Hand-over note after a visit to a firm that hires out teaching robots to schools.

They want a six-wheel rocker-bogie rover, supplied as a kit that pupils build, program and drive. They would take 2,000 kits a year. Each kit goes out for a term and comes back worn. Bench staff then swap what is damaged and send it out again, so building and repair must need hand tools only, with no glue and no soldering.

What they asked for:

- Built up, it stands in a shelf bay 280 mm long, 270 mm wide and 175 mm high, with its wheels turned any way. It weighs 750 g at most, as small children carry it.
- It drives at 0.1 m/s or more on a flat floor, and crosses a 15 mm board with all six wheels in contact.
- It turns on the spot within a 350 mm circle. School caretakers won't have the front or rear tyres dragged sideways over their floors.
- Standing still, it can look for obstacles ahead and to both sides.
- Pupils lean on it. It should bear 30 N from a hand anywhere on the flat top of the body.
- It runs on 3.7 V, from a single lithium cell, for 1 hour of driving. It charges overnight from the USB-C cabinets that schools have. One switch stops everything.
- Actuators that set an angle must be exchangeable with those of the firm's toy-brick kits: 8 mm grid, 4.8 mm holes and cross axles.
- It is used indoors on dry floors.

The aim is €90 a kit ex works, with all tooling paid back by the first year's kits. Processes and suppliers are open.

# The design

**What the floor and the pupils ask**

I expect the rover to weigh about 600 g, and take 645 g, or 6.3 N, for the loads. The rocker pivot stands 69.5 mm behind the front axle and the bogie pivot 61 mm further back. A front wheel therefore carries 61/130.5, or 47%, of its side: about 1.5 N.

The hand is the larger load. With 30 N at a rear corner of the deck, one bogie pivot takes about 24 N, its middle wheel 13.6 N and its rear wheel 10.6 N, as the front wheels begin to lift. A front corner puts about 16 N on a front wheel.

**Six wheels down, one body level**

The wheels are 43 mm across, with axles at 93 mm ahead of the middle pair and 86 mm behind it. Over a 15 mm board a bogie turns up to about 14° against its rocker, so stops at 25° leave room. The rockers stop at 15° against the body. The stops are 4 mm steel pins, in slots of the body's walls and between nibs on the rockers.

The body needs a link between the rockers, or it would tip about their pivots. A bevel-gear differential does this, but needs gears and a shaft across the body, where the electronics should go. I choose a flat bar on an upright bolt behind the controller, with a link from each end to a horn on each rocker. The horns stand 21.5 mm above the pivots and the bar's arms are 36 mm. At 15° of rocker the bar turns asin(21.5 × sin 15° / 36) = 9°. Pupils can see it work.

**Turning without dragging tyres**

Six fixed wheels would be cheapest. On the spot, though, a front tyre would slide 93 mm sideways for every 84.5 mm that it rolls. Steering only the front pair leaves the rear pair sliding. So all four corners steer, to about 48° in front and 46° behind, each about an axis over the middle of its tyre. The tyre then scrubs only over its own 18 mm width. Even with all its grip at one edge that takes 0.8 × 1.5 N × 9 mm = 0.011 N m, so the servo's 0.16 N m is ample.

**Sheet for the structure, moulds for five shapes**

The structure has 24 different flat pieces. If each had a mould at €3,000, the first 2,000 kits would pay €36 each for tooling, out of €90. Laser-cut MDF needs no moulds, a spare can be cut singly, and the rover stays dry. I use 9 mm for rockers and bogies, 4 mm for most plates and 3 mm for light ones. Only the lug between each link and its horn is aluminium, 3 mm thick and laser-cut too.

The laser asks for flat shapes that interlock. Tabs have about 0.25 mm of play where bolts hold them, and 0.15 to 0.2 mm of grip where nothing else does. The blind holes for the stop pins are drilled.

Hubs, tyres and motor brackets need grooves, ribs or pockets that sheet can't give, and the two shapes of the battery holder need springy hooks, which would snap in MDF. These five are moulded: the tyre in natural rubber, the rest in ABS.

**Hanging a wheel from a toy-brick servo**

The servo's ears have only cross-holes, so no screw can hold it down. Two plates pass over its case and squeeze the 9.6 mm high ears between them. They are notched into the end of the rocker or bogie, and two M3 bolts draw them together.

Below, a coupling plate sits on the cross axle. Three 20 mm nylon posts carry the wheel frame from it. The servo's output is the cage's only bearing. The tyre's grip, about 0.8 × 1.5 = 1.2 N, acts 54.5 mm below the output's flange. That asks 1.2 × 54.5 / 5.8 = 11 N of the centre screw, at the flange's 5.8 mm radius.

The frame reaches 7 mm ahead of the tyre, but at 26.5 mm height, so a 15 mm board passes below it.

**Six small gearmotors**

To lift a front wheel over an edge takes up to 1.5 N × 21.5 mm = 0.032 N m. A 150:1 N20 gearmotor stalls at 0.07 N m on the cell, and runs at 60 rpm: π × 43 mm × 1/s = 0.135 m/s. The gearbox's own bushes carry the wheel, which saves a bearing at each.

**Pivots in wood**

The arms turn directly on M4 bolts with locking nuts. T-shaped spacers in each rocker, one ahead of its pivot and one behind, each 33 mm from it, glide on the wall and keep the wheels' thrust from skewing it. The gaps at the rocker's two faces, 0.1 mm each, let the front wheels lean by about 1°. The same gaps at the bogie's pivot add about as much for the other four.

**One cell for eleven motors**

The cell holds 0.9 Ah. Driving takes about 0.8 A, which gives 1.1 h. With everything stalled and the display white I estimate 6.4 A, against the cell's 9 A but a fuse of 7 A. That is close, so this current must be measured before the fuse is settled. The wheel motors run straight from the switched cell; a converter makes 4.8 V for the servos.

The controller lies on 30 mm standoffs with the cell clipped beneath it. A second board, into which the five servos plug, hangs under the deck. A fifth servo turns an ultrasonic sensor by 90° each way. Cell, motor and expansion leads have different plugs, so none fits where it does harm. Leads are tied to the arms and enter through ports in the body's ends, with slack at each steered wheel.

**Order of building**

Each motor goes into its bracket and takes its wheel, and then the plate above is hooked into the tyre's opening and screwed on. The coupling is screwed to the servo before the wheel frame goes on, because the wheel covers that screw. The body closes round a cross tie, the deck is bolted on, and the sides follow as finished units. Controller, head and plugs come last. For repair, a steered wheel comes off with its frame and motor by three screws, once its lead is unplugged and the lead's ties are cut. A rocker, with its bogie, comes off by two nuts and its leads.

**Check against the brief**

*Shelf bay:* met. With the wheels turned to their widest it is 250 × 240 × 156 mm, plus about 5 mm at each end where the motors' leads loop out.

*Mass:* met on paper, at 600 to 645 g; to be weighed.

*Speed:* met by calculation, 0.135 m/s.

*15 mm board:* the joints have the travel. Whether the tyres grip well enough to climb is to be tested.

*Turning:* met, in a circle of about 302 mm, with no sideways drag at front or rear. The three motors of a side share one channel, though the corner wheels should run up to 1.5 times as fast as the middle one. The tyres therefore slip a little lengthwise. I accept that to save four motor channels.

*Looking round:* met, 90° to each side.

*30 N on the top:* not met at the deck's rear edge. This lies 24 mm behind the bogie pivots, so the hand's 30 × 24 = 720 N mm lifts the front wheels against the weight's 6.3 × 61 = 384 N mm. The bogie pivots must move back by at least 10 mm. Strength is met by calculation, for a single push, at the lug that joins each link to its horn; the rest is to be tested. The lug's weak place is its 6.3 × 3 mm neck. A hand at the middle of the controller, 28 mm behind the pivots, loads each link with 30 × 28 / (2 × 21.5) = 19.5 N. This acts 5.15 mm beside the neck and 3.1 mm below it, and makes 12.5 MPa. At the deck's rear edge, 85 mm behind, it is 38 MPa, about what MDF breaks at. If I allowed MDF 18 MPa, the rear edge would bear only 14 N. The lug is therefore aluminium: EN AW-5754 yields at 80 MPa or more, 2.1 times these 38 MPa. The sum leaves out the sharp inner corner at the neck: this needs a radius, and repeated leaning has to be worked out, before release. It is a small piece on one tab and one bolt, so it is quick to replace. The MDF link and the MDF cheek that holds the lug's tab are to be tested at the link's full 30 × 85 / (2 × 21.5) = 59 N. The servo outputs, motor bushes and wooden pivots under this load are to be tested.

*One hour on 3.7 V:* met on paper with 10% in hand, by a new cell only; to be tested. Ageing will use that up, so the kit needs a larger cell, or a capacity at which the bench replaces it.

*Charging and switch:* met by design. At 0.26 A a charge takes about 4.5 h, and the switch cuts everything but the charging.

*Toy-brick actuators:* met in grid, holes and cross axle by all five servos. Whether the firm's own servos take the centre screw is to be tested.

*Hand tools, no glue or solder:* met, as the boards come soldered and the motors are bought with their leads on. How often the pressed wooden joints can be remade before they loosen is to be tested.

*Dry floors:* met; MDF swells if it gets wet.

*€90:* not costed. At €3,000 each, the five moulds would take €7.50 of each first-year kit; quoted moulds, parts and work must be added up before release. Laser-cut sheet, only five moulds, one type of gearmotor and one type of servo serve it.

design.py (build123d, millimetres) builds the pieces and their assembly, and ends with product, the parts list, where each made piece names the folder of its shop programs. Its other words: bodies: what moves as one, the first standing still; joins: how the copies of a body hold; joints: a tree, each at 0 in the pose drawn; flexible: thin and springy; stops: copies that meet at the end of a range; loops: pins that close a linkage; rolls: how it runs on the floor; cables: drawn only; order: each copy with the way it comes from, and how far; show: about six seconds of the product at work; along: threaded on before the wire is fixed; yearly: how many are made in a year; spec: the ratings, loads, sizes and flows of such a product; drives: what moves each axis. Part 1 of 3:

FILE: design.py
"""Six-wheel rocker-bogie rover kit: laser-cut MDF, six gearmotors, five servos and a controller."""
import math

from build123d import *


# Sheet and fits
PLATE, THIN, THICK = 4, 3, 9
FIT, SNUG = 0.25, 0.15  # play of a tab that a bolt holds, and of what only its seat locates
GRIP, SPRUNG, NIP = 0.2, 0.15, 0.05  # interference in wood, at a split tab, and in plastic
RUN = 0.1  # gap at each face of a pivot
LEAD_IN = 0.5  # chamfer on tabs
M2_HOLE, M3_HOLE, M4_HOLE = 2.2, 3.2, 4.3

# Wheel positions
TRACK = 169
FRONT_Y, MIDDLE_Y, REAR_Y = -93, 0, 86
TYRE_D, TYRE_W = 43, 18
AXLE_Z = TYRE_D / 2

# Tyre and hub; x along the axle, outward from the middle of the tyre
TYRE_OPENING, TYRE_SHOULDER, TYRE_CROWN = 30, 2, 0.4
GROOVES, GROOVE_W, GROOVE_DEPTH, GROOVE_WAVE, GROOVE_DRAFT, TREAD_RIB = 20, 1.4, 1.2, 1.1, 25, 1
RIM_D, RIM_WALL, RIM_X, RIM_SEAT = 26.6, 1.5, (-3.5, 2), 2.8
STRETCH, KEY_DEPTH, KEY_L = 0.08, 1, 2  # the tyre's bead lies on the rim, and its keys between the teeth
BARB, BARB_W, BARB_L = 0.8, 2.4, 3.5  # at the root of each tooth; the bead snaps over them
FLANGE_D, FLANGE_T, DISH_D, DISH_DEPTH, WEB_T = 29.8, 1.5, 23, 0.5, 1.8
TEETH, TOOTH_W, TOOTH_T, TOOTH_X = 12, 3, 2.6, 7
HUB_BOSS_D, HUB_BOSS_X, SPOKES, SPOKE_T, SPOKE_X = 7, 3, 6, 1.2, 0.5
CRUSH, CRUSH_R, CRUSH_L = 0.15, 0.4, 5  # two ribs rise toward the bore's outer end and press the shaft's flat on its seat
DRAFT = 1  # on moulded walls

# N20 gearmotor and its bracket
MOTOR_W, MOTOR_H, GEARBOX_L, CAN_L, CAP_L = 12, 10, 9, 15, 1.2
MOTOR_TAB_PITCH, MOTOR_TAB_L = 7, 1.5  # terminals
SHAFT_D, SHAFT_FLAT, SHAFT_L = 3, 2.5, 9.3
MOTOR_X = -5.5  # the gearbox's front face
GEARBOX_PLATES = (0, 5, 8.2)  # behind the front face
GEARBOX_PLATE_T = 0.8
BRACKET_L, BRACKET_WALL, BRACKET_RIB = 12, 1.3, 0.7
BRACKET_LEAN = 3  # of its ends, where the mould shuts
EAR_X, EAR_Y, EAR_R, EAR_T, EAR_FLOOR = -13.5, 9.6, 3.6, 3.2, 1.5

# Brick servo; z from the ears' seat toward the output
BRICK = 8
SERVO_L, SERVO_W, SERVO_EARS, SERVO_EAR_H = 3 * BRICK, 2 * BRICK, 5 * BRICK, 9.6
SERVO_OFFSET = BRICK / 2  # from the output to the middle of the case
SERVO_BASE, SERVO_FACE, SERVO_BOSS, SERVO_SEAT, SERVO_BOSS_D = -10, 16, 17.8, 19, 11.6
BRICK_HOLE, BRICK_HOLE_Z = 4.8, 5.7
CROSS, CROSS_ARM, CROSS_ROOT, CROSS_L = 4.8, 1.8, 0.8, 3.6  # toy-brick cross axle; it ends inside its plate
SERVO_FLANGE_T, SERVO_PILOT, SERVO_SCREW, SERVO_COLLAR = 1, 1.6, (2, 8), (7, 0.6)  # the centre screw clamps the plate on the output's flange
SERVO_BOLT = 22.3  # from the middle of the case

# Steering cage and middle mount; x outward from the middle of the tyre
POST_L, POST_AF = 20, 5
FRAME_Z = AXLE_Z + MOTOR_H / 2
FRAME_IN, FRAME_OUT, FRAME_L, FRAME_BACK_L, FRAME_BEVEL_X, FRAME_R = -27, 23.5, 57, 28, -14, 4
WINDOW_IN, WINDOW_OUT, WINDOW_L = -10.5, 15, 46
TONGUE_X, TONGUE_L = -7.5, 20
CAGE_POSTS = [(-21.5, -10), (-21.5, 10), (19.3, 0)]
COUPLING_Z = FRAME_Z + PLATE + POST_L
COUPLING_W, COUPLING_BAR_L, COUPLING_BAR_X, COUPLING_OUT, COUPLING_R = 14, 29, (-26.5, -16.5), 24, 4.5
MIDDLE_POSTS = [(-20.7, -10.2), (-20.7, 10.2)]
FOOT_L, FOOT_TAB, FOOT_TAB_Y = 28, 4.5, 6.2
MOUNT_IN, MOUNT_R, LINK_CLAMP_OUT = -37, 3, -15.5
LINK_CLAMP_IN = -36  # passes the rocker by 1.4, more than the pivot's sway
FOOT_Z = FRAME_Z + THIN
STRAP_W, STRAP_T, STRAP_HEAD, STRAP_Z, BUNDLE_D = 2.5, 1, (5, 3.6, 4.7), 38, 2  # ties the motor's lead to a post

# Servo clamps
SERVO_Z = COUPLING_Z + PLATE + SERVO_SEAT  # the ears' seat, under the upper clamp
LINK_BOTTOM, LINK_TOP = SERVO_Z - SERVO_EAR_H - PLATE, SERVO_Z + PLATE
CLAMP_W, CLAMP_OUT, CLAMP_R = 24, 24, 6
FRONT_CLAMP_IN, FRONT_NECK, FRONT_BOLT = -56, 15, -31
REAR_CLAMP_IN, REAR_NECK, REAR_BOLT, REAR_TAB, REAR_LOBE_W, REAR_SHOULDER = -43.5, 17, -39, 5, 19, 17
SLEEVE_D, SLEEVE_L = 6, 9.5  # between the rear clamps, where their bolt overhangs the link

# Body
BODY_W, BODY_L, BODY_BOTTOM, DECK_Z = 68, 123, 50, 79
WALL_TOP = DECK_Z - PLATE
END_Y = 59  # outer face of the short sides
END_TAB, END_TAB_Z, END_TOP_TAB, END_TOP_TAB_X = 10, 62, 14, 14.5
PORT_NECK, PORT_W, PORT_H, PORT_Z = 15, 25, 10, 64  # cable port in the short sides
SIDE_TAB, SIDE_TAB_Y = 10.5, (-28, 46.5)
DECK_SCREW_Y, T_SLOT_DEPTH, T_NUT_Z = (-39, 31.5), 9, 69.7
TIE, TIE_AF = (-8, 55), 5.5  # y, z of the cross tie
SPARE_HOLES, SPARE_D = [(-21, 40), (21, 40)], 3.2
CABLE_SLOT, CABLE_SLOT_Y = (14, 8), -19

# Suspension, as y, z
ROCKER_PIVOT, HORN, BOGIE_PIVOT = (-23.5, 69), (-23.5, 90.5), (37.5, 51.5)
ROCKER_X = BODY_W / 2 + PLATE + RUN  # inner faces
BOGIE_X = ROCKER_X + THICK + THIN + RUN
HORN_R, HORN_FOOT_Y, HORN_BACK, HORN_BLEND, ROCKER_END_R = 6, -35.5, (-18.2, 76.8), 14, 6.5
BOGIE_KNEE_Y, BOGIE_HEEL_Z, BOGIE_NECK_Y = 15.5, 35.6, 73.5
SPACER_D, WASHER_D = 14, 9
GLIDE_RADIUS, GLIDE_ANGLES = 33, (181, -16.5)  # T spacers round the rocker pivot
GLIDE_STEM, GLIDE_HEAD = 3, 8
GLIDE_HOLE = 4.8  # drilled, as a mortise is too narrow for the laser; it grips the stem by its corners
ROCKER_SWING, BOGIE_SWING = 15, 25  # each way, to the stops
STOP_D, STOP_L, STOP_HOLE, STOP_DEPTH, DRILL_POINT = 4, 14, 3.9, 6.5, 118  # a dowel pin in the inner face of each arm
ROCKER_STOP, STOP_SLOT = (16, -10), 4.6  # radius and angle about the pivot; it runs in a slot of the long side
BOGIE_STOP, NIB_R, NIB_ANGLE = (9.5, 16), 11.5, 14  # it runs between two nibs on the rocker's end
ROCKER_TIE_Y, BOGIE_TIE_Y, HEEL_TIE_Y, HARNESS = -72, 62, 22, (8, 3)  # ties that hold the leads to the arms, and the room for these

# Differential
BAR_Y, BAR_ARM, BAR_W, EYE_R = 51, 36, 16, 4.6
BAR_Z = DECK_Z + PLATE + THIN + RUN
LINK_L, LINK_W = 48, 5
LINK_Z = BAR_Z + PLATE + RUN
LUG_Y, LUG_Z = BAR_Y - LINK_L, LINK_Z + THIN + RUN
CHEEK_X = ROCKER_X - RUN - PLATE
CHEEK_R, CHEEK_L, CHEEK_TOP = 6.7, 19, 8  # from the horn's bolt
LUG_FRONT, LUG_TAB, LUG_TAB_Y, LUG_BELLY_Y, LUG_OUT = 8, 6, 13, 20, 8.5  # from the horn's bolt and the link's line

# Head
HEAD_Y = -45.5
HOLDER_L, HOLDER_W, HOLDER_R, HOLDER_LOBE_L, HOLDER_LOBE_W, HOLDER_HOLE = 43, 25, 5, 55, 16, 4.2
BASE_Z = DECK_Z + SERVO_SEAT
BASE_W, BASE_FRONT, BASE_BACK, BASE_R = 18, -11.5, -3, 5.5
MAST_Y, MAST_W, MAST_TAB, MAST_SLIT, MAST_SLIT_TOP = -8, 13.4, 11, 1, 106.5
FACE_W, FACE_Z, FACE_R, FACE_BLEND = 51.5, (128, 155.5), 5, 10
SENSOR_Z, SENSOR_BOARD, SENSOR_T = 143, (45, 20), 1.2  # HC-SR04
EYE_D, EYE_PITCH, EYE_L = 16, 26.8, 14.5
FACE_WINDOW = (25, 20)

# Controller, its holder and the cell
STANDOFF_L, STANDOFF_AF, STUD_L = 30, 3, 4
STANDOFFS = [(-8, -28), (8, -28), (-20.4, 24), (20.4, 24)]
BOARD_T, BOARD_W, BOARD_Y, BOARD_R = 1.6, 52, (-38, 47), 5
BOARD_Z = DECK_Z + STANDOFF_L
CORNER_HOLES, CORNER_HOLE_D = [(-20.5, 43.5), (20.5, 43.5)], 2.4
GRILLE_Y, GRILLE_R, GRILLE_D = 18, 2.4, 1
LED, LED_GRID, LED_PITCH, LED_Y = (2.7, 2.4, 1.2), (7, 5), 5, -5
BUTTON_X, BUTTON_Y = 21, 0.5
BUTTON_W, BUTTON_H, BUTTON_TOP, BUTTON_D, BUTTON_LEGS = 4.5, 3, 3.8, 2.5, 3  # 4.5 x 4.5 tactile switch
CELL, CELL_TAPE, CELL_Y = (50, 34, 5), 5, 2  # 503448 pouch cell, with its protection
CELL_Z = 99.5
CLIP_T, CLIP_LEG, CLIP_BARB, CLIP_HEAD, CLIP_PLAY = 3, 2.6, 0.7, 2.6, 0.1
RAIL_X, RAIL_BOTTOM, RAIL_FRONT, RAIL_ARM = 11.3, 94.5, -23, (104.5, 107.5)
CELL_PLAY, CELL_LIP = 0.5, 1.5  # guides of the cell
BEAM_Y, BEAM_BOTTOM, BEAM_KEEL, BEAM_KEEL_W = -1, 96, 92, 33

INFRARED, INFRARED_AT = (10.2, 5.8, 5.2), [(20, -31.5), (-20, -31.5)]  # TCRT5000
PORT_PITCH, PORT_Y, PORT_PAD_Y = 2.54, 31, 28.6  # the row of ports at the rear: servo, eight pins, servo
SERVO_PORT_X = 5.5 * PORT_PITCH

# Sockets and plugs: the socket's sizes, then the plug's, and how deep it goes in
# Cell, motors and expansion board each have a kind of their own, so that no plug goes into a socket where it does harm
BATTERY_PLUG = ((9.7, 4.4, 9.9), (6.8, 3.2, 14), 6.3)  # Micro-Fit 3.0, 2 ways
EXPANSION_PLUG = ((10.4, 6.4, 8), (7.6, 4.2, 8.5), 6.5)  # CLIK-Mate 1.5, 4 ways
POWER_PLUG = ((8, 5, 6.6), (5.8, 3.6, 7), 5)  # JST PH, 2 ways
SENSOR_PLUG = ((12.4, 5.8, 7), (10.7, 4.1, 7.8), 5)  # JST XH, 4 ways
SIGNAL_PLUG = ((7, 4.2, 4.1), (5, 3, 4.6), 3)  # JST GH, 3 ways
HEADER_BASE, HEADER_PIN, HEADER_PIN_L, HEADER_PLUG_L = 2.5, 0.64, 6, 14
SENSOR_RIB = 1.6  # on the plug at the sensor: turned round, it meets the holder
BATTERY_SOCKET, EXPANSION_SOCKET, MOTOR_SOCKETS = (-18.5, -21.3), (19.4, -20), [(4.8, -20), (-4.8, -20)]
JUNCTION_X, JUNCTION_PITCH, JUNCTION_BOARD = 17, 8.5, (25, 8, 1.6)  # each side's three motors meet on the cross tie's front
SIGNAL_SOCKETS = {"bus": (-19.5, 30.5), "echo": (-19.5, 37.3)}

# Expansion board under the deck
EXPANSION_GAP = 3
EXPANSION_Z = WALL_TOP - EXPANSION_GAP  # its bare side; the parts face down
EXPANSION_W, EXPANSION_NOSE_W, EXPANSION_Y, EXPANSION_STEP_Y = 50, 26, (-32, 42), -14
EXPANSION_POWER, EXPANSION_SIGNALS, SENSOR_HEADER = (19.5, 2), {"bus": (9.5, 6), "echo": (-9.5, 6)}, (-18, 6)
SERVO_HEADERS = [(4 * (3.5 - k), 18) for k in range(8)]
SERVO_CHANNELS = (1, 7, 2, 6, 4)  # front left, front right, rear left, rear right, head

UP = (Align.CENTER, Align.CENTER, Align.MIN)
DOWN = (Align.CENTER, Align.CENTER, Align.MAX)


def outline(*corners):
    """A face through corners (x, y) or (x, y, radius)."""
    with BuildSketch(mode=Mode.PRIVATE) as face:
        points = [c[:2] for c in corners]
        area = sum(a[0] * b[1] - b[0] * a[1] for a, b in zip(points, points[1:] + points[:1]))
        Polygon(*(points if area > 0 else points[::-1]), align=None)
        for corner in corners:
            if len(corner) > 2 and corner[2]:
                fillet(face.vertices().sort_by_distance((*corner[:2], 0))[0], corner[2])
    return face.sketch


def symmetric(*half, about="x"):
    """A face whose corners are mirrored about the x or y axis."""
    sx, sy = (1, -1) if about == "x" else (-1, 1)
    return outline(*half, *[(sx * c[0], sy * c[1], *c[2:]) for c in reversed(half)])


def tangent(point, centre, radius, side):
    """Where a line from point touches the circle."""
    dx, dy = point[0] - centre[0], point[1] - centre[1]
    angle = math.atan2(dy, dx) + side * math.acos(radius / math.hypot(dx, dy))
    return centre[0] + radius * math.cos(angle), centre[1] + radius * math.sin(angle)


def tab(width, length):
    """A tab on y = 0 that points to +y, with a lead-in."""
    return symmetric((width / 2, -1), (width / 2, length - LEAD_IN), (width / 2 - LEAD_IN, length), about="y")


def cross(size, arm):
    with BuildSketch(mode=Mode.PRIVATE) as face:
        Rectangle(size, arm)
        Rectangle(arm, size)
    return face.sketch


def axle_section(size, arm):
    with BuildSketch(mode=Mode.PRIVATE) as face:
        add(cross(size, arm))
        fillet([v for v in face.vertices() if math.hypot(v.X, v.Y) < CROSS_ARM], CROSS_ROOT)
    return face.sketch


def axle_hole():
    """Grips a toy-brick cross axle by its arms."""
    return axle_section(CROSS + SNUG, CROSS_ARM - GRIP)


def d_section(diameter, over_flat):
    with BuildSketch(mode=Mode.PRIVATE) as face:
        Circle(diameter / 2)
        with Locations((0, over_flat - diameter / 2)):
            Rectangle(diameter, diameter, align=(Align.CENTER, Align.MIN), mode=Mode.SUBTRACT)
    return face.sketch


def polar(centre, radius, angle):
    return centre[0] + radius * math.cos(math.radians(angle)), centre[1] + radius * math.sin(math.radians(angle))


def glide_places():
    return [Location(polar(ROCKER_PIVOT, GLIDE_RADIUS, a), a) for a in GLIDE_ANGLES]


ROCKER_PIN, BOGIE_PIN = polar(ROCKER_PIVOT, *ROCKER_STOP), polar(BOGIE_PIVOT, *BOGIE_STOP)


def stop_hole():
    """Blind, drilled from z = 0."""
    with BuildPart(mode=Mode.PRIVATE) as hole:
        Cylinder(STOP_HOLE / 2, STOP_DEPTH, align=UP)
        with Locations((0, 0, STOP_DEPTH)):
            Cone(STOP_HOLE / 2, 0, STOP_HOLE / 2 / math.tan(math.radians(DRILL_POINT / 2)), align=UP)
    return hole.part


def stop_slot():
    """Its ends meet the rocker's pin at full swing."""
    radius, middle = ROCKER_STOP
    half = ROCKER_SWING - math.degrees((STOP_SLOT - STOP_D) / 2 / radius)
    with BuildSketch(mode=Mode.PRIVATE) as slot:
        with BuildLine(mode=Mode.PRIVATE):
            arc = CenterArc(ROCKER_PIVOT, radius, middle - half, 2 * half)
        SlotArc(arc, STOP_SLOT)
    return slot.sketch


def stop_nib(way):
    """Its face meets the bogie's pin at full swing."""
    radius, middle = BOGIE_STOP
    face = middle + way * (BOGIE_SWING + math.degrees(math.asin(STOP_D / 2 / radius)))
    back = polar(BOGIE_PIVOT, NIB_R, face + way * NIB_ANGLE)
    return outline(BOGIE_PIVOT, (*polar(BOGIE_PIVOT, NIB_R, face), 0.8), (*back, 1.5), tangent(back, BOGIE_PIVOT, ROCKER_END_R, way))


# Body plates
def make_deck():
    wall_x = BODY_W / 2 - PLATE / 2
    with BuildPart() as deck:
        with BuildSketch():
            Rectangle(BODY_W, BODY_L)
            with Locations(*[(s * BODY_W / 2, y) for s in (-1, 1) for y in SIDE_TAB_Y]):
                Rectangle(2 * PLATE, SIDE_TAB + FIT, mode=Mode.SUBTRACT)
            with Locations(*[(s * (wall_x + PLATE / 2), y) for s in (-1, 1) for y in DECK_SCREW_Y]):
                SlotCenterToCenter(PLATE, M3_HOLE, mode=Mode.SUBTRACT)
            with GridLocations(2 * END_TOP_TAB_X, 2 * END_Y - THIN, 2, 2):
                Rectangle(END_TOP_TAB + FIT, THIN + FIT, mode=Mode.SUBTRACT)
            with Locations((SERVO_OFFSET, HEAD_Y)):
                Rectangle(SERVO_L + 2 * SNUG, SERVO_W + 2 * SNUG, mode=Mode.SUBTRACT)
                with GridLocations(2 * SERVO_BOLT, 0, 2, 1):
                    Circle(M3_HOLE / 2, mode=Mode.SUBTRACT)
            with Locations(*STANDOFFS):
                Circle(M2_HOLE / 2, mode=Mode.SUBTRACT)
            with Locations(*SPARE_HOLES):
                Circle(SPARE_D / 2, mode=Mode.SUBTRACT)
            with Locations((0, BAR_Y)):
                Circle(M4_HOLE / 2, mode=Mode.SUBTRACT)
            with Locations((0, CABLE_SLOT_Y)):
                RectangleRounded(*CABLE_SLOT, 2, mode=Mode.SUBTRACT)
        extrude(amount=PLATE)
    return deck.part


def make_long_side():
    with BuildPart() as side:
        with BuildSketch():
            add(symmetric((BODY_L / 2, BODY_BOTTOM, 1), (BODY_L / 2, WALL_TOP), about="y"))
            with Locations(*[(y, WALL_TOP) for y in SIDE_TAB_Y]):
                add(tab(SIDE_TAB, PLATE))
            with Locations(*[(y, WALL_TOP) for y in DECK_SCREW_Y]):
                Rectangle(M3_HOLE, 2 * T_SLOT_DEPTH, mode=Mode.SUBTRACT)
            with Locations(*[(y, T_NUT_Z - FIT) for y in DECK_SCREW_Y]):
                Rectangle(NUTS[3][0] + FIT, NUTS[3][1] + FIT, align=(Align.CENTER, Align.MIN), mode=Mode.SUBTRACT)
            with Locations(*[(s * (END_Y - THIN / 2), END_TAB_Z) for s in (-1, 1)]):
                Rectangle(THIN + FIT, END_TAB + FIT, mode=Mode.SUBTRACT)
            with Locations(ROCKER_PIVOT):
                Circle(M4_HOLE / 2, mode=Mode.SUBTRACT)
            with Locations(TIE):
                Circle(M3_HOLE / 2, mode=Mode.SUBTRACT)
            add(stop_slot(), mode=Mode.SUBTRACT)
        extrude(amount=PLATE)
    return side.part


def make_short_side():
    half = BODY_W / 2 - PLATE
    with BuildPart() as side:
        with BuildSketch() as plan:
            add(symmetric((half, BODY_BOTTOM), (half, WALL_TOP), about="y"))
            with Locations((0, PORT_Z)):
                SlotOverall(PORT_W, PORT_H, mode=Mode.SUBTRACT)
                Rectangle(PORT_NECK, WALL_TOP, align=(Align.CENTER, Align.MIN), mode=Mode.SUBTRACT)
            fillet([plan.vertices().sort_by_distance((s * PORT_NECK / 2, PORT_Z + PORT_H / 2, 0))[0] for s in (-1, 1)], 4)
            with Locations(*[Location((s * half, END_TAB_Z), -90 * s) for s in (-1, 1)]):
                add(tab(END_TAB, PLATE))
            with Locations(*[(s * END_TOP_TAB_X, WALL_TOP) for s in (-1, 1)]):
                add(tab(END_TOP_TAB, PLATE))
        extrude(amount=THIN)
    return side.part


# Suspension
def make_rocker():
    """The left one; z = 0 is its inner face."""
    tip = FRONT_Y - CLAMP_W / 2
    elbow = (ROCKER_PIVOT[0], LINK_BOTTOM)
    foot = (HORN_FOOT_Y, LINK_TOP)
    with BuildPart() as rocker:
        with BuildSketch():
            add(outline((tip, LINK_BOTTOM), (*elbow, HORN_BLEND), tangent(elbow, BOGIE_PIVOT, ROCKER_END_R, 1), tangent(HORN_BACK, BOGIE_PIVOT, ROCKER_END_R, -1),
                        (*HORN_BACK, HORN_BLEND), (HORN_BACK[0], HORN[1]), tangent(foot, HORN, HORN_R, -1), (*foot, HORN_BLEND), (tip, LINK_TOP)))
            with Locations(HORN):
                Circle(HORN_R)
            with Locations(BOGIE_PIVOT):
                Circle(ROCKER_END_R)
            add([stop_nib(1), stop_nib(-1)])
            with Locations((FRONT_Y, LINK_BOTTOM), (FRONT_Y, LINK_TOP)):
                Rectangle(FRONT_NECK + FIT, 2 * PLATE, mode=Mode.SUBTRACT)
            with Locations(ROCKER_PIVOT, HORN, BOGIE_PIVOT):
                Circle(M4_HOLE / 2, mode=Mode.SUBTRACT)
            with Locations(*glide_places()):
                Circle(GLIDE_HOLE / 2, mode=Mode.SUBTRACT)
        extrude(amount=THICK)
        with Locations(ROCKER_PIN):
            add(stop_hole(), mode=Mode.SUBTRACT)
    return rocker.part


def make_right_rocker():
    left = make_rocker()
    with BuildPart() as rocker:
        mirror(left, about=Plane.XY.offset(THICK / 2))
    return rocker.part


def make_bogie():
    """The left one; z = 0 is its inner face."""
    end, foot_top = REAR_Y + CLAMP_W / 2, FOOT_Z + POST_L
    notch = (REAR_NECK - REAR_TAB) / 2 + FIT / 2
    with BuildPart() as bogie:
        with BuildSketch():
            add(outline((-FOOT_L / 2, FOOT_Z), (FOOT_L / 2, FOOT_Z), (FOOT_L / 2, BOGIE_HEEL_Z, 2), (BOGIE_NECK_Y, LINK_BOTTOM), (end, LINK_BOTTOM), (end, LINK_TOP),
                        (BOGIE_NECK_Y, LINK_TOP), (BOGIE_KNEE_Y, foot_top), (-FOOT_L / 2, foot_top)))
            with Locations(*[Location((s * FOOT_TAB_Y, z), a) for s in (-1, 1) for z, a in ((FOOT_Z, 180), (foot_top, 0))]):
                add(tab(FOOT_TAB, THIN))
            with Locations(*[(REAR_Y + s * (REAR_TAB + notch) / 2, z) for s in (-1, 1) for z in (LINK_BOTTOM, LINK_TOP)]):
                Rectangle(notch, 2 * PLATE, mode=Mode.SUBTRACT)
            with Locations(BOGIE_PIVOT):
                Circle(M4_HOLE / 2, mode=Mode.SUBTRACT)
        extrude(amount=THICK)
        with Locations(BOGIE_PIN):
            add(stop_hole(), mode=Mode.SUBTRACT)
    return bogie.part


def make_right_bogie():
    left = make_bogie()
    with BuildPart() as bogie:
        mirror(left, about=Plane.XY.offset(THICK / 2))
    return bogie.part


def ring(outside, inside, height):
    with BuildPart() as part:
        with BuildSketch():
            Circle(outside / 2)
            Circle(inside / 2, mode=Mode.SUBTRACT)
        extrude(amount=height)
    return part.part


def make_pivot_spacer():
    return ring(SPACER_D, M4_HOLE, PLATE)


def make_thin_spacer():
    return ring(SPACER_D, M4_HOLE, THIN)


def make_link_spacer():
    return ring(WASHER_D, M4_HOLE, PLATE)


def make_t_spacer():
    """Its head glides on the long side and keeps the rocker parallel to it."""
    with BuildPart() as spacer:
        with BuildSketch():
            add(symmetric((GLIDE_HEAD / 2, RUN - PLATE, 1.5), (GLIDE_HEAD / 2, 0), about="y"))
            add(tab(GLIDE_STEM, THICK))
        extrude(amount=PLATE)
    return spacer.part


# Differential
def make_differential_bar():
    lean = math.asin((BAR_W / 2 - EYE_R) / BAR_ARM)
    with BuildPart() as bar:
        with BuildSketch():
            middle = (BAR_W / 2 * math.sin(lean), BAR_W / 2 * math.cos(lean))
            end = (BAR_ARM + EYE_R * math.sin(lean), EYE_R * math.cos(lean))
            add(symmetric((-end[0], end[1]), (-middle[0], middle[1]), middle, end))
            Circle(BAR_W / 2)
            with GridLocations(2 * BAR_ARM, 0, 2, 1):
                Circle(EYE_R)
            with GridLocations(BAR_ARM, 0, 3, 1):
                Circle(M4_HOLE / 2, mode=Mode.SUBTRACT)
        extrude(amount=PLATE)
    return bar.part


def make_differential_link():
    with BuildPart() as link:
        with BuildSketch() as plan:
            Rectangle(LINK_W, LINK_L)
            with GridLocations(0, LINK_L, 1, 2):
                Circle(EYE_R)
            fillet([v for v in plan.vertices() if abs(abs(v.X) - LINK_W / 2) < 0.01], 2 * EYE_R)
            with GridLocations(0, LINK_L, 1, 2):
                Circle(M4_HOLE / 2, mode=Mode.SUBTRACT)
        extrude(amount=THIN)
    return link.part


def make_connector_cheek():
    crown, heel = (LUG_FRONT, CHEEK_TOP), (CHEEK_L, 0)
    with BuildPart() as cheek:
        with BuildSketch():
            add(outline(tangent(crown, (0, 0), CHEEK_R, 1), tangent(heel, (0, 0), CHEEK_R, -1), (*heel, 2), (CHEEK_L, CHEEK_TOP, 2), (*crown, 10)))
            Circle(CHEEK_R)
            Circle(M4_HOLE / 2, mode=Mode.SUBTRACT)
            with Locations((LUG_TAB_Y, LUG_Z + THIN / 2 - HORN[1])):
                Rectangle(LUG_TAB - GRIP, THIN + SNUG, mode=Mode.SUBTRACT)
        extrude(amount=PLATE)
    return cheek.part


def make_connector_lug():
    """About the link's bolt, x outward; its tab goes through the cheek."""
    face, horn = CHEEK_X + PLATE - BAR_ARM, HORN[0] - LUG_Y
    front, behind = horn + LUG_FRONT, horn + CHEEK_L + SNUG
    belly = (LUG_OUT, horn + LUG_BELLY_Y)
    with BuildPart() as lug:
        with BuildSketch():
            add(outline((face, front), (LUG_OUT, front, 1.5), (*belly, 12), tangent(belly, (0, 0), EYE_R, 1), (-EYE_R, 0), (-EYE_R, behind, 2), (face, behind)))
            Circle(EYE_R)
            with Locations(Location((face, horn + LUG_TAB_Y), 90)):
                add(tab(LUG_TAB, PLATE))
            Circle(M4_HOLE / 2, mode=Mode.SUBTRACT)
        extrude(amount=THIN)
    return lug.part


# Steering
def servo_cuts(inner_bolt):
    """The window for the case and the two bolt holes of a clamp."""
    with BuildSketch(mode=Mode.PRIVATE) as cuts:
        with Locations((-SERVO_OFFSET, 0)):
            Rectangle(SERVO_L + 2 * SNUG, SERVO_W + 2 * SNUG)
        with Locations((inner_bolt, 0), (SERVO_BOLT - SERVO_OFFSET, 0)):
            Circle(M3_HOLE / 2)
    return cuts.sketch


def make_front_clamp():
    link = ROCKER_X + THICK / 2 - TRACK / 2
    with BuildPart() as clamp:
        with BuildSketch():
            add(symmetric((FRONT_CLAMP_IN, CLAMP_W / 2, CLAMP_R), (CLAMP_OUT, CLAMP_W / 2, CLAMP_R)))
            with Locations((link, -CLAMP_W / 2), (link, CLAMP_W / 2)):
                Rectangle(THICK + FIT, CLAMP_W - FRONT_NECK, mode=Mode.SUBTRACT)
            add(servo_cuts(FRONT_BOLT), mode=Mode.SUBTRACT)
        extrude(amount=PLATE)
    return clamp.part


def make_rear_clamp():
    link = BOGIE_X + THICK / 2 - TRACK / 2
    with BuildPart() as clamp:
        with BuildSketch():
            add(symmetric((REAR_CLAMP_IN, CLAMP_W / 2, CLAMP_R), (REAR_SHOULDER, CLAMP_W / 2, CLAMP_R)))
            add(symmetric((0, REAR_LOBE_W / 2), (CLAMP_OUT, REAR_LOBE_W / 2, CLAMP_R)))
            with Locations((link, -CLAMP_W / 2), (link, CLAMP_W / 2)):
                Rectangle(THICK + FIT, CLAMP_W - REAR_NECK, mode=Mode.SUBTRACT)
            with Locations((link, 0)):
                Rectangle(THICK + FIT, REAR_TAB + FIT, mode=Mode.SUBTRACT)
            add(servo_cuts(REAR_BOLT), mode=Mode.SUBTRACT)
        extrude(amount=PLATE)
    return clamp.part


def make_servo_coupling():
    back, front = COUPLING_BAR_X
    with BuildPart() as coupling:
        with BuildSketch():
            add(symmetric((back, COUPLING_BAR_L / 2, COUPLING_R), (front, COUPLING_BAR_L / 2, COUPLING_R), (front, COUPLING_W / 2, 2.5), (COUPLING_OUT, COUPLING_W / 2, COUPLING_R)))
            add(axle_hole(), mode=Mode.SUBTRACT)
            with Locations(*CAGE_POSTS):
                Circle(M3_HOLE / 2, mode=Mode.SUBTRACT)
        extrude(amount=PLATE)
    return coupling.part


def make_wheel_frame():
    with BuildPart() as frame:
        with BuildSketch():
            add(symmetric((FRAME_IN, FRAME_BACK_L / 2, FRAME_R), (FRAME_BEVEL_X, FRAME_L / 2, FRAME_R), (FRAME_OUT, FRAME_L / 2, FRAME_R)))
            add(symmetric((TONGUE_X, TONGUE_L / 2), (WINDOW_IN, TONGUE_L / 2), (WINDOW_IN, WINDOW_L / 2), (WINDOW_OUT, WINDOW_L / 2)), mode=Mode.SUBTRACT)
            with Locations(*CAGE_POSTS):
                Circle(M3_HOLE / 2, mode=Mode.SUBTRACT)
            with Locations((EAR_X, -EAR_Y), (EAR_X, EAR_Y)):
                Circle(M2_HOLE / 2, mode=Mode.SUBTRACT)
        extrude(amount=PLATE)
    return frame.part


def foot_cuts():
    """Slots for the bogie's tabs and holes for the two posts."""
    with BuildSketch(mode=Mode.PRIVATE) as cuts:
        with Locations(*[(BOGIE_X + THICK / 2 - TRACK / 2, s * FOOT_TAB_Y) for s in (-1, 1)]):
            Rectangle(THICK + FIT, FOOT_TAB + FIT)
        with Locations(*MIDDLE_POSTS):
            Circle(M3_HOLE / 2)
    return cuts.sketch


def make_link_clamp():
    with BuildPart() as clamp:
        with BuildSketch():
            add(symmetric((LINK_CLAMP_IN, FOOT_L / 2, MOUNT_R), (LINK_CLAMP_OUT, FOOT_L / 2, MOUNT_R)))
            add(foot_cuts(), mode=Mode.SUBTRACT)
        extrude(amount=THIN)
    return clamp.part


def make_motor_holder():
    with BuildPart() as holder:
        with BuildSketch():
            add(symmetric((MOUNT_IN, FOOT_L / 2, MOUNT_R), (WINDOW_IN + 0.5, FOOT_L / 2), (WINDOW_IN + 0.5, TONGUE_L / 2), (TONGUE_X, TONGUE_L / 2)))
            add(foot_cuts(), mode=Mode.SUBTRACT)
            with Locations((EAR_X, -EAR_Y), (EAR_X, EAR_Y)):
                Circle(M2_HOLE / 2, mode=Mode.SUBTRACT)
        extrude(amount=THIN)
    return holder.part


# Head
def make_servo_holder():
    with BuildPart() as holder:
        with BuildSketch():
            RectangleRounded(HOLDER_L, HOLDER_W, HOLDER_R)
            RectangleRounded(HOLDER_LOBE_L, HOLDER_LOBE_W, HOLDER_R + 1)
            Rectangle(SERVO_L + 2 * SNUG, SERVO_W + 2 * SNUG, mode=Mode.SUBTRACT)
            with GridLocations(4 * BRICK, BRICK, 2, 2):
                Circle(HOLDER_HOLE / 2, mode=Mode.SUBTRACT)
            with GridLocations(2 * SERVO_BOLT, 0, 2, 1):
                Circle(M3_HOLE / 2, mode=Mode.SUBTRACT)
        extrude(amount=PLATE)
    return holder.part


def make_sensor_base():
    with BuildPart() as base:
        with BuildSketch():
            add(symmetric((BASE_W / 2, BASE_FRONT, 2.5), (BASE_W / 2, BASE_BACK, 2.5), about="y"))
            Circle(BASE_R)
            add(axle_hole(), mode=Mode.SUBTRACT)
            with Locations((0, MAST_Y + THIN / 2)):
                Rectangle(MAST_TAB - SPRUNG, THIN + SNUG, mode=Mode.SUBTRACT)
        extrude(amount=PLATE)
    return base.part


def make_sensor_holder():
    """Split at the top and in its tab, so that it springs onto the sensor's cans and into the base."""
    bottom, top = FACE_Z
    seat, window_top = BASE_Z + PLATE, SENSOR_Z + FACE_WINDOW[1] / 2
    with BuildPart() as holder:
        with BuildSketch() as plan:
            add(symmetric((MAST_W / 2, seat), (MAST_W / 2, bottom, FACE_BLEND), (FACE_W / 2, bottom, FACE_R), (FACE_W / 2, top, FACE_R), about="y"))
            with Locations(Location((0, seat), 180)):
                add(tab(MAST_TAB, PLATE))
            with Locations((0, MAST_SLIT_TOP)):
                Rectangle(MAST_SLIT, seat, align=(Align.CENTER, Align.MAX), mode=Mode.SUBTRACT)
            with Locations((0, SENSOR_Z)):
                RectangleRounded(*FACE_WINDOW, 1.5, mode=Mode.SUBTRACT)
                with GridLocations(EYE_PITCH, 0, 2, 1):
                    Circle((EYE_D - GRIP) / 2, mode=Mode.SUBTRACT)
                Rectangle(MAST_SLIT, top, align=(Align.CENTER, Align.MIN), mode=Mode.SUBTRACT)
            fillet([v for v in plan.vertices() if abs(v.X) < MAST_SLIT and v.Y > window_top - 0.1], 1.2)
        extrude(amount=THIN)
    return holder.part


# Wheels
def tooth_barb():
    rim, root = RIM_D / 2, RIM_X[1]
    with BuildPart(mode=Mode.PRIVATE) as barb:
        with BuildSketch(Plane.XZ):
            add(outline((rim - 1, root), (rim + BARB, root), (rim + BARB, root + 0.5), (rim - 1, root + BARB_L)))
        extrude(amount=BARB_W / 2, both=True)
    return barb.part


def make_hub():
    """About z, which points outward."""
    back, floor = RIM_X[0] - FLANGE_T, RIM_X[0] - FLANGE_T + DISH_DEPTH + WEB_T
    lean = math.tan(math.radians(DRAFT))
    rim, boss = RIM_D / 2, HUB_BOSS_D / 2
    with BuildPart() as hub:
        with BuildSketch(Plane.XZ):
            add(outline((0, back + DISH_DEPTH), (DISH_D / 2 - DISH_DEPTH, back + DISH_DEPTH), (DISH_D / 2, back), (FLANGE_D / 2, back, 0.4), (FLANGE_D / 2, RIM_X[0]), (rim, RIM_X[0]),
                        (rim, RIM_X[0] + RIM_SEAT), (rim - 0.15, RIM_X[1]), (rim - RIM_WALL, RIM_X[1]), (rim - RIM_WALL - lean * (RIM_X[1] - floor), floor, 0.5),
                        (boss, floor, 0.5), (boss - lean * (HUB_BOSS_X - floor), HUB_BOSS_X), (0, HUB_BOSS_X)))
        revolve(axis=Axis.Z)
        with BuildSketch(Plane.XY.offset(floor)):
            with PolarLocations(rim - 0.2 - TOOTH_T / 2, TEETH):
                Rectangle(TOOTH_T, TOOTH_W)
        extrude(amount=TOOTH_X - floor, taper=DRAFT)
        with PolarLocations(0, TEETH):
            add(tooth_barb())
        with BuildSketch(Plane.XY.offset(floor)):
            with PolarLocations((rim + boss) / 2 - 1, SPOKES):
                Rectangle(rim - boss - 1, SPOKE_T)
        extrude(amount=SPOKE_X - floor, taper=DRAFT)
        extrude(d_section(SHAFT_D, SHAFT_FLAT - NIP), amount=TYRE_W, both=True, mode=Mode.SUBTRACT)  # N20 D shaft
        with Locations((0, 0, HUB_BOSS_X)):
            with PolarLocations(SHAFT_D / 2 - CRUSH + CRUSH_R, 2, start_angle=225, angular_range=180):
                Cone(CRUSH_R / 2, CRUSH_R, CRUSH_L, align=DOWN)
        with Locations((0, 0, back + DISH_DEPTH)):
            Cone(SHAFT_D / 2 + LEAD_IN, SHAFT_D / 2 - 0.7, LEAD_IN + 0.7, align=UP, mode=Mode.SUBTRACT)
    return hub.part


def make_tyre():
    radius, half, opening, bead = TYRE_D / 2, TYRE_W / 2, TYRE_OPENING / 2, (RIM_D - STRETCH) / 2
    with BuildPart(mode=Mode.PRIVATE) as groove:
        for rise in (0, GROOVE_DEPTH + 0.1):
            width = GROOVE_W / 2 + rise * math.tan(math.radians(GROOVE_DRAFT))
            with BuildSketch(Plane.YZ.offset(radius - GROOVE_DEPTH + rise)):
                with BuildLine():
                    a, b = TREAD_RIB / 2, half + 1
                    low = ThreePointArc((-width, a), (GROOVE_WAVE - width, (a + b) / 2), (-width, b))
                    high = ThreePointArc((width, a), (GROOVE_WAVE + width, (a + b) / 2), (width, b))
                    Line(low @ 0, high @ 0)
                    Line(low @ 1, high @ 1)
                make_face()
        loft(ruled=True)
    with BuildPart() as tyre:
        with BuildSketch(Plane.XZ) as section:
            with BuildLine():
                Polyline((radius - TYRE_CROWN, -half), (opening, -half), (opening, RIM_X[0]), (bead, RIM_X[0]), (bead, RIM_X[1]), (opening, RIM_X[1]), (opening, half), (radius - TYRE_CROWN, half))
                ThreePointArc((radius - TYRE_CROWN, half), (radius, 0), (radius - TYRE_CROWN, -half))
            make_face()
            fillet(section.vertices().group_by(Axis.X)[-1], TYRE_SHOULDER)
        revolve(axis=Axis.Z)
        with BuildSketch(Plane.XY.offset(RIM_X[1])):
            with PolarLocations(bead - KEY_DEPTH, TEETH, start_angle=180 / TEETH):
                Rectangle(opening - bead + 2 * KEY_DEPTH, 2 * math.pi * (bead - KEY_DEPTH) / TEETH - TOOTH_W, align=(Align.MIN, Align.CENTER))
        extrude(amount=KEY_L)
        with PolarLocations(0, GROOVES):
            add([groove.part, groove.part.rotate(Axis.X, 180)], mode=Mode.SUBTRACT)
    return tyre.part


def bracket_length():
    """The room between the bracket's two leaning ends."""
    depth = MOTOR_H + BRACKET_WALL
    lean = depth * math.tan(math.radians(BRACKET_LEAN))
    with BuildPart(mode=Mode.PRIVATE) as room:
        with BuildSketch(Plane.XZ):
            add(outline((MOTOR_X, 0), (MOTOR_X - lean, -depth), (MOTOR_X - BRACKET_L + lean, -depth), (MOTOR_X - BRACKET_L, 0)))
        extrude(amount=EAR_Y + 2 * EAR_R, both=True)
    return room.part


def bracket_channel():
    """The room for the gearbox."""
    with BuildPart(mode=Mode.PRIVATE) as room:
        with BuildSketch(Plane.YZ.offset(MOTOR_X + 1)):
            add(symmetric((MOTOR_W / 2 + 0.15, 0), (MOTOR_W / 2 + 0.05, -MOTOR_H), about="y"))
        extrude(amount=-BRACKET_L - 2)
        gap = GEARBOX_PLATES[1] - GEARBOX_PLATE_T
        with BuildSketch(Plane.XY.offset(-MOTOR_H)):  # ribs between the gearbox's plates
            with Locations(*[(MOTOR_X - GEARBOX_PLATE_T - gap / 2, s * MOTOR_W / 2) for s in (-1, 1)]):
                Rectangle(gap - 0.1, 2 * BRACKET_RIB)
        extrude(amount=MOTOR_H, taper=DRAFT, mode=Mode.SUBTRACT)
    return room.part


def make_motor_bracket():
    """Its ears lie on z = 0, and the channel hangs below."""
    with BuildPart() as bracket:
        with BuildSketch():
            with Locations((MOTOR_X - BRACKET_L / 2, 0)):
                Rectangle(BRACKET_L, MOTOR_W + 2 * BRACKET_WALL + 0.3)
        extrude(amount=-MOTOR_H - BRACKET_WALL, taper=DRAFT)
        with BuildSketch():
            with Locations((EAR_X, 0)):
                SlotCenterToCenter(2 * EAR_Y, 2 * EAR_R, rotation=90)
        extrude(amount=-EAR_T, taper=DRAFT)
        add(bracket_length(), mode=Mode.INTERSECT)
        add(bracket_channel(), mode=Mode.SUBTRACT)
        with BuildSketch(Plane.XY.offset(-EAR_FLOOR)):  # nut pockets
            with Locations((EAR_X, -EAR_Y), (EAR_X, EAR_Y)):
                RegularPolygon((NUTS[2][0] + 0.1) / 2, 6, major_radius=False)
        extrude(amount=EAR_FLOOR - EAR_T, mode=Mode.SUBTRACT)
        with Locations((EAR_X, -EAR_Y), (EAR_X, EAR_Y)):
            Cylinder(M2_HOLE / 2, EAR_T, align=DOWN, mode=Mode.SUBTRACT)
    return bracket.part


# Holder of the controller and the cell
def hook(edge, way):
    """Corners of a hook over the board's edge, from its outer side round to its inner side."""
    inner, top = edge + way * CLIP_PLAY, BOARD_Z + BOARD_T + CLIP_PLAY
    barb = edge - way * CLIP_BARB
    return [(inner + way * CLIP_LEG, top + CLIP_HEAD, 1.5), (inner + way * 0.3, top + CLIP_HEAD, 0.8), (barb, top + 0.6), (barb, top), (inner, top)]


def make_holder_rail():
    front, rear = BOARD_Y
    reach = CLIP_PLAY + CLIP_LEG
    near, far, lip = CELL_Y - CELL[1] / 2 - CELL_PLAY, CELL_Y + CELL[1] / 2 + CELL_PLAY, CELL_Z + CELL[2] + CELL_PLAY
    with BuildPart() as rail:
        with BuildSketch():
            add(outline((front - reach, RAIL_ARM[0], 4), *hook(front, -1), (front - CLIP_PLAY, RAIL_ARM[1], 1), (RAIL_FRONT, RAIL_ARM[1]), (RAIL_FRONT, BOARD_Z),
                        (near + CELL_LIP, BOARD_Z), (near + CELL_LIP, lip), (near, lip), (near, CELL_Z), (far, CELL_Z), (far, lip), (far - CELL_LIP, lip), (far - CELL_LIP, BOARD_Z),
                        (far + CLIP_T, BOARD_Z), (far + CLIP_T, CELL_Z, 1.5), (rear + CLIP_PLAY, CELL_Z, 5), *hook(rear, 1)[::-1], (rear + reach, RAIL_BOTTOM, 9),
                        (RAIL_FRONT, RAIL_BOTTOM, 4), (RAIL_FRONT, RAIL_ARM[0], 1.5)))
            with Locations((BEAM_Y, RAIL_BOTTOM)):
                Rectangle(CLIP_T + SNUG, CELL_Z - RAIL_BOTTOM, mode=Mode.SUBTRACT)
        extrude(amount=CLIP_T / 2, both=True)
    return rail.part


def make_holder_beam():
    edge = BOARD_W / 2
    with BuildPart() as beam:
        with BuildSketch():
            add(symmetric((BEAM_KEEL_W / 2, BEAM_KEEL, 2), (BEAM_KEEL_W / 2, BEAM_BOTTOM, 1.5), (edge + CLIP_PLAY + CLIP_LEG, BEAM_BOTTOM, 4), *hook(edge, 1),
                          (edge + CLIP_PLAY, BOARD_Z), (edge - CLIP_BARB, BOARD_Z), (edge + CLIP_PLAY, BOARD_Z - CLIP_HEAD), (CELL[0] / 2 + CELL_PLAY, CELL_Z - CLIP_PLAY, CELL_PLAY), about="y"))
            with Locations((-RAIL_X, CELL_Z), (RAIL_X, CELL_Z)):
                Rectangle(CLIP_T + SNUG, CELL_Z - RAIL_BOTTOM + 2 * SNUG, mode=Mode.SUBTRACT)
        extrude(amount=CLIP_T / 2, both=True)
    return beam.part


# Circuit boards; their parts are placed by their programs
def make_controller_board():
    with BuildPart() as board:
        with BuildSketch():
            add(symmetric(*[(BOARD_W / 2, y, BOARD_R) for y in BOARD_Y], about="y"))
            with Locations(*STANDOFFS):
                Circle(M2_HOLE / 2, mode=Mode.SUBTRACT)
            with Locations(*CORNER_HOLES):
                Circle(CORNER_HOLE_D / 2, mode=Mode.SUBTRACT)
            with Locations((0, GRILLE_Y)):
                Circle(GRILLE_D / 2, mode=Mode.SUBTRACT)
                with PolarLocations(GRILLE_R, 6):
                    Circle(GRILLE_D / 2, mode=Mode.SUBTRACT)
        extrude(amount=BOARD_T)
    return board.part


def make_expansion_board():
    front, rear = EXPANSION_Y
    with BuildPart() as board:
        with BuildSketch():
            add(symmetric((EXPANSION_NOSE_W / 2, front, 3), (EXPANSION_NOSE_W / 2, EXPANSION_STEP_Y, 2), (EXPANSION_W / 2, EXPANSION_STEP_Y, 3), (EXPANSION_W / 2, rear, 3), about="y"))
            with Locations(*STANDOFFS):
                Circle(M2_HOLE / 2, mode=Mode.SUBTRACT)
            with Locations((0, CABLE_SLOT_Y)):
                RectangleRounded(*CABLE_SLOT, 2, mode=Mode.SUBTRACT)
        extrude(amount=BOARD_T)
    return board.part


# Bought units
def make_gearmotor():
    """N20: the front face on z = 0, the shaft toward +z, the flats across y."""
    with BuildPart() as motor:
        for depth in GEARBOX_PLATES:
            with BuildSketch(Plane.XY.offset(-depth)):
                RectangleRounded(MOTOR_W, MOTOR_H, 0.6)
            extrude(amount=-GEARBOX_PLATE_T)
        with Locations((-3.8, 3.2), (3.8, -3.2)):
            Cylinder(1.2, GEARBOX_L, align=DOWN)  # pillars
        with Locations((-2.6, -2, -GEARBOX_PLATES[1]), (2.6, 2, -GEARBOX_PLATES[1])):
            Cylinder(2.4, GEARBOX_PLATES[2] - GEARBOX_PLATES[1], align=DOWN)  # first gear stages
        Cylinder(1.95, 0.6, align=UP)
        with BuildSketch(Plane.XY.offset(-GEARBOX_L)):
            Circle(MOTOR_W / 2)
            Rectangle(MOTOR_W, MOTOR_H, mode=Mode.INTERSECT)
        extrude(amount=CAP_L - CAN_L)
        Cylinder(SHAFT_D / 2 + 0.03, 2 * (GEARBOX_PLATES[1] + 0.1), mode=Mode.SUBTRACT)
    return motor.part


def make_gearmotor_cap():
    with BuildPart() as cap:
        with BuildSketch(Plane.XY.offset(CAP_L - GEARBOX_L - CAN_L)):
            Circle(MOTOR_W / 2)
            Rectangle(MOTOR_W, MOTOR_H, mode=Mode.INTERSECT)
        extrude(amount=-CAP_L)
        with Locations((0, 0, -GEARBOX_L - CAN_L)):
            Cylinder(2.5, 1.3, align=DOWN)
            with GridLocations(MOTOR_TAB_PITCH, 0, 2, 1):
                Box(0.3, 1.5, MOTOR_TAB_L, align=DOWN)
    return cap.part


def make_gearmotor_shaft():
    with BuildPart() as shaft:
        with Locations((0, 0, -GEARBOX_PLATES[1])):
            Cylinder(SHAFT_D / 2, GEARBOX_PLATES[1] + 0.8, align=UP)
        extrude(d_section(SHAFT_D, SHAFT_FLAT), amount=SHAFT_L)
        with Locations((0, 0, -GEARBOX_PLATE_T - 0.1)):
            Cylinder(3.4, GEARBOX_PLATES[1] - GEARBOX_PLATE_T - 0.2, align=DOWN)  # output gear
    return shaft.part


def make_servo_case():
    """The output on the z axis, the ears' seat on z = 0."""
    panels = [(-7.4, 5.4), (0, 7), (7.4, 5.4)]
    with BuildPart() as case:
        with Locations((SERVO_OFFSET, 0, SERVO_BASE)):
            Box(SERVO_L, SERVO_W, SERVO_FACE - SERVO_BASE, align=UP)
            Box(SERVO_L - 2.4, SERVO_W - 2.4, 2, align=UP, mode=Mode.SUBTRACT)  # takes studs
            with GridLocations(BRICK, 0, 2, 1):
                Cylinder(3.25, 2, align=UP)
                Cylinder(BRICK_HOLE / 2, 2, align=UP, mode=Mode.SUBTRACT)
            with Locations((0, -SERVO_W / 2)):
                Box(5, 3, 2, align=UP, mode=Mode.SUBTRACT)  # the lead's notch
        with Locations((SERVO_OFFSET, 0, 0)):
            Box(SERVO_EARS, SERVO_W, SERVO_EAR_H, align=UP)
            with GridLocations(SERVO_EARS, 0, 2, 1):
                Box(2, 1.2, SERVO_EAR_H, align=UP, mode=Mode.SUBTRACT)
        with Locations(*[Location((SERVO_OFFSET + s * 2 * BRICK, 0, BRICK_HOLE_Z), (90, 0, 0)) for s in (-1, 1)]):
            Cylinder(BRICK_HOLE / 2, SERVO_W, mode=Mode.SUBTRACT)
            with Locations((0, 0, -SERVO_W / 2), (0, 0, SERVO_W / 2)):
                Cylinder(3.1, 1.6, mode=Mode.SUBTRACT)
        for low, high in ((SERVO_BASE + 1.2, SERVO_EAR_H - 1), (SERVO_EAR_H + 1, SERVO_FACE - 1.2)):
            for x, width in panels:
                with Locations(*[(SERVO_OFFSET + x, s * SERVO_W / 2, low) for s in (-1, 1)]):
                    Box(width, 1.4, high - low, align=UP, mode=Mode.SUBTRACT)
        with Locations((0, 0, SERVO_FACE)):
            Cylinder(SERVO_BOSS_D / 2, SERVO_BOSS - SERVO_FACE, align=UP)
            with Locations((7, 0)):
                Cylinder(3.2, SERVO_BOSS - SERVO_FACE, align=UP)
        with Locations((0, 0, SERVO_EAR_H)):
            Cylinder(3.05, SERVO_SEAT, align=UP, mode=Mode.SUBTRACT)
            Cylinder(4.5, 2.1, align=UP, mode=Mode.SUBTRACT)
    return case.part

def make_servo_output():
    with BuildPart() as output:
        with Locations((0, 0, SERVO_EAR_H + 0.05)):
            Cylinder(4.4, 2, align=UP)  # output gear
            Cylinder(3, SERVO_SEAT - SERVO_EAR_H - 0.05, align=UP)
        with Locations((0, 0, SERVO_SEAT)):
            Cylinder(SERVO_BOSS_D / 2, SERVO_FLANGE_T, align=DOWN)
        with BuildPart(mode=Mode.PRIVATE) as axle:
            with Locations((0, 0, SERVO_SEAT)):
                Cylinder(CROSS / 2, CROSS_L, align=UP)
            chamfer(axle.edges().sort_by(Axis.Z)[-1], LEAD_IN)
            extrude(axle_section(CROSS + 1, CROSS_ARM), amount=SERVO_SEAT + CROSS_L, mode=Mode.INTERSECT)
        add(axle.part)
        with Locations((0, 0, SERVO_SEAT + CROSS_L)):
            Cylinder(SERVO_PILOT / 2, SERVO_SCREW[1] + 1, align=DOWN, mode=Mode.SUBTRACT)
    return output.part


def make_sensor_board():
    """HC-SR04: its front on z = 0, the cans toward +z."""
    with BuildPart() as board:
        Box(*SENSOR_BOARD, SENSOR_T, align=DOWN)
        with GridLocations(SENSOR_BOARD[0] - 4, SENSOR_BOARD[1] - 4, 2, 2):
            Cylinder(1, 2 * SENSOR_T + 1, mode=Mode.SUBTRACT)
        with Locations(*[(x, 1, -SENSOR_T) for x in (-14, 0, 14)]):
            Box(4, 9, 1.5, align=DOWN)  # chips
    return board.part


def make_sensor_can():
    radius = EYE_D / 2
    with BuildPart() as can:
        with BuildSketch(Plane.XZ):
            add(outline((0, 0), (radius, 0), (radius, EYE_L, 0.6), (radius - 1, EYE_L), (radius - 1, EYE_L - 8), (radius - 2.5, EYE_L - 8), (radius - 2.5, EYE_L - 9), (0, EYE_L - 9)))
        revolve(axis=Axis.Z)
    return can.part


def make_sensor_crystal():
    with BuildPart() as crystal:
        with BuildSketch():
            SlotOverall(10, 3.6)
        extrude(amount=3.5)
        fillet(crystal.edges().group_by(Axis.Z)[-1], 0.4)
    return crystal.part


def make_cell():
    with BuildPart() as cell:
        with Locations((-CELL_TAPE / 2, 0, 0)):
            Box(CELL[0] - CELL_TAPE, CELL[1], CELL[2], align=UP)
        fillet(cell.edges().filter_by(Axis.X), 1)
    return cell.part


def make_cell_protection():
    with BuildPart() as end:
        with Locations(((CELL[0] - CELL_TAPE) / 2, 0, 0)):
            Box(CELL_TAPE, CELL[1], CELL[2], align=UP)
        fillet(end.edges().filter_by(Axis.X) + end.edges().group_by(Axis.X)[-1], 1)
    return end.part


def make_infrared_sensor():
    with BuildPart() as sensor:
        Box(*INFRARED, align=UP)
        chamfer(sensor.edges().filter_by(Axis.Z), 1)
        with Locations((0, 0, INFRARED[2])):
            Box(0.8, INFRARED[1] - 1, 1.8, align=UP)
            with GridLocations(3.8, 0, 2, 1):
                Sphere(1.45)
    return sensor.part


def make_display_led():
    with BuildPart() as led:
        Box(*LED, align=UP)
    return led.part


def button_studs(height):
    """The plunger and the four rivets that hold the plate."""
    with BuildPart(mode=Mode.PRIVATE) as studs:
        Cylinder(BUTTON_D / 2, BUTTON_TOP, align=UP)
        with GridLocations(BUTTON_W - 1.4, BUTTON_W - 1.4, 2, 2):
            Cylinder(0.4, height, align=UP)
    return studs.part


def make_button_case():
    with BuildPart() as case:
        Box(BUTTON_W, BUTTON_W, BUTTON_H - 0.2, align=UP)
        add(button_studs(BUTTON_H + 0.3))
    return case.part


def make_button_plate():
    with BuildPart() as plate:
        with Locations((0, 0, BUTTON_H)):
            Box(BUTTON_W, BUTTON_W, 0.2, align=DOWN)
        add(button_studs(BUTTON_TOP), mode=Mode.SUBTRACT)
    return plate.part


def make_button_leg():
    """From the side of the case, on y = 0, down to its pad."""
    with BuildPart() as leg:
        extrude(Plane.YZ * outline((0, 1), (0.5, 1), (0.6, 0), (1.6, 0), (1.6, 0.3), (0.9, 0.3), (0.8, 1.3), (0, 1.3)), amount=0.35, both=True)
    return leg.part


def make_port_socket():
    """Eight ways, lying flat, open toward +y."""
    with BuildPart() as body:
        Box(8 * PORT_PITCH + 0.5, 8.5, HEADER_BASE, align=(Align.CENTER, Align.MIN, Align.MIN))
        with Locations((0, 8.5, HEADER_BASE / 2)):
            with GridLocations(PORT_PITCH, 0, 8, 1):
                Box(1, 12, 1, mode=Mode.SUBTRACT)
        with Locations((-SERVO_PORT_X, 0), (SERVO_PORT_X, 0)):  # bases of the two servo ports
            Box(3 * PORT_PITCH, PORT_PITCH, HEADER_BASE, align=(Align.CENTER, Align.MIN, Align.MIN))
        with Locations(*[(x, 0, HEADER_BASE / 2) for x in port_pins()]):
            Box(HEADER_PIN, 2 * PORT_PITCH, HEADER_PIN, mode=Mode.SUBTRACT)
    return body.part


def port_pins():
    return [PORT_PITCH * (k - 6.5) for k in range(14)]


def port_pin(reach):
    """Cranked down from the socket to its pad."""
    low, high, foot = (HEADER_BASE - HEADER_PIN) / 2, (HEADER_BASE + HEADER_PIN) / 2, PORT_PAD_Y - PORT_Y - 1.2
    with BuildPart() as pin:
        extrude(Plane.YZ * outline((foot, 0), (-1.8, 0), (-0.8, low), (reach, low), (reach, high), (-1.2, high), (-2.2, HEADER_PIN), (foot, HEADER_PIN)), amount=HEADER_PIN / 2, both=True)
    return pin.part


def socket(kind):
    outside, inside, depth = kind
    with BuildPart() as part:
        Box(*outside, align=UP)
        with Locations((0, 0, outside[2] - depth)):
            Box(*inside, align=UP, mode=Mode.SUBTRACT)
            Box(1.6, outside[1], depth, align=(Align.CENTER, Align.MIN, Align.MIN), mode=Mode.SUBTRACT)  # keyway
    return part.part


def plug(kind):
    outside, inside, depth = kind
    with BuildPart() as part:
        with Locations((0, 0, outside[2] - depth)):
            Box(inside[0] + NIP, inside[1], inside[2], align=UP)
            Box(1.4, outside[1] / 2, inside[2], align=(Align.CENTER, Align.MIN, Align.MIN))  # key
        chamfer(part.edges().group_by(Axis.Z)[0], 0.3)
    return part.part


def header(ways):
    with BuildPart() as part:
        Box(PORT_PITCH, ways * PORT_PITCH, HEADER_BASE, align=UP)
        with GridLocations(0, PORT_PITCH, 1, ways):
            Box(HEADER_PIN, HEADER_PIN, HEADER_BASE + HEADER_PIN_L, align=UP)
    return part.part


def header_plug(ways, rib=0):
    with BuildPart() as part:
        with Locations((0, 0, HEADER_BASE)):
            Box(PORT_PITCH, ways * PORT_PITCH, HEADER_PLUG_L, align=UP)
            if rib:
                Box(PORT_PITCH / 2 + rib, PORT_PITCH, HEADER_PLUG_L, align=(Align.MIN, Align.CENTER, Align.MIN))
            with GridLocations(0, PORT_PITCH, 1, ways):
                Box(HEADER_PIN - NIP, HEADER_PIN, HEADER_PIN_L + 1, align=UP, mode=Mode.SUBTRACT)
    return part.part


def make_motor_junction():
    """Three sockets in parallel on a small board, which lies on z = 0."""
    one = socket(POWER_PLUG)
    with BuildPart() as junction:
        Box(*JUNCTION_BOARD, align=UP)
        with Locations(*junction_ways()):
            add(one)
    return junction.part


def junction_ways():
    return [Location((k * JUNCTION_PITCH, 0, JUNCTION_BOARD[2]), (0, 0, 90)) for k in (-1, 0, 1)]


# Standard parts
HEADS = {2: (4, 1.6), 3: (5.6, 2.4), 4: (8, 3.1)}  # ISO 7045: across, high
NUTS = {2: (4, 1.6), 3: (5.5, 2.4), 4: (7, 3.2)}  # ISO 4032: across flats, high


def screw(d, length):
    across, high = HEADS[d]
    with BuildPart() as part:
        with BuildSketch(Plane.XZ):
            with BuildLine():
                Polyline((0.3 * across, high), (0, high), (0, -length), (0.38 * d, -length), (d / 2, 0.12 * d - length), (d / 2, 0), (across / 2, 0), (across / 2, 0.4 * high))
                TangentArc((across / 2, 0.4 * high), (0.3 * across, high), tangent=(0, 1))
            make_face()
        revolve(axis=Axis.Z)
        extrude(Pos(0, 0, high) * cross(0.52 * across, 0.12 * across), amount=-0.5 * high, mode=Mode.SUBTRACT)
    return part.part


def make_servo_screw():
    pan = screw(*SERVO_SCREW)
    with BuildPart() as part:
        add(pan)
        Cylinder(SERVO_COLLAR[0] / 2, SERVO_COLLAR[1], align=UP)
    return part.part


def make_stop_pin():
    with BuildPart() as pin:
        Cylinder(STOP_D / 2, STOP_L, align=UP)
        chamfer(pin.edges().filter_by(GeomType.CIRCLE), STOP_D / 10)
    return pin.part


def hexagon(across, high, bevel):
    with BuildPart(mode=Mode.PRIVATE) as part:
        Cylinder(0.58 * across, high, align=UP)
        chamfer(part.edges().filter_by(GeomType.CIRCLE), bevel)
        with BuildSketch():
            RegularPolygon(across / 2, 6, major_radius=False)
        extrude(amount=high, mode=Mode.INTERSECT)
    return part.part


def nut(d, locking=False):
    across, high = NUTS[d]
    with BuildPart() as part:
        add(hexagon(across, high, 0.07 * across))
        if locking:  # ISO 10511
            Cylinder(0.47 * across, 5, align=UP)
            fillet(part.edges().sort_by(Axis.Z)[-1], 0.5)
        Cylinder(d / 2, 4 * high, mode=Mode.SUBTRACT)
    return part.part
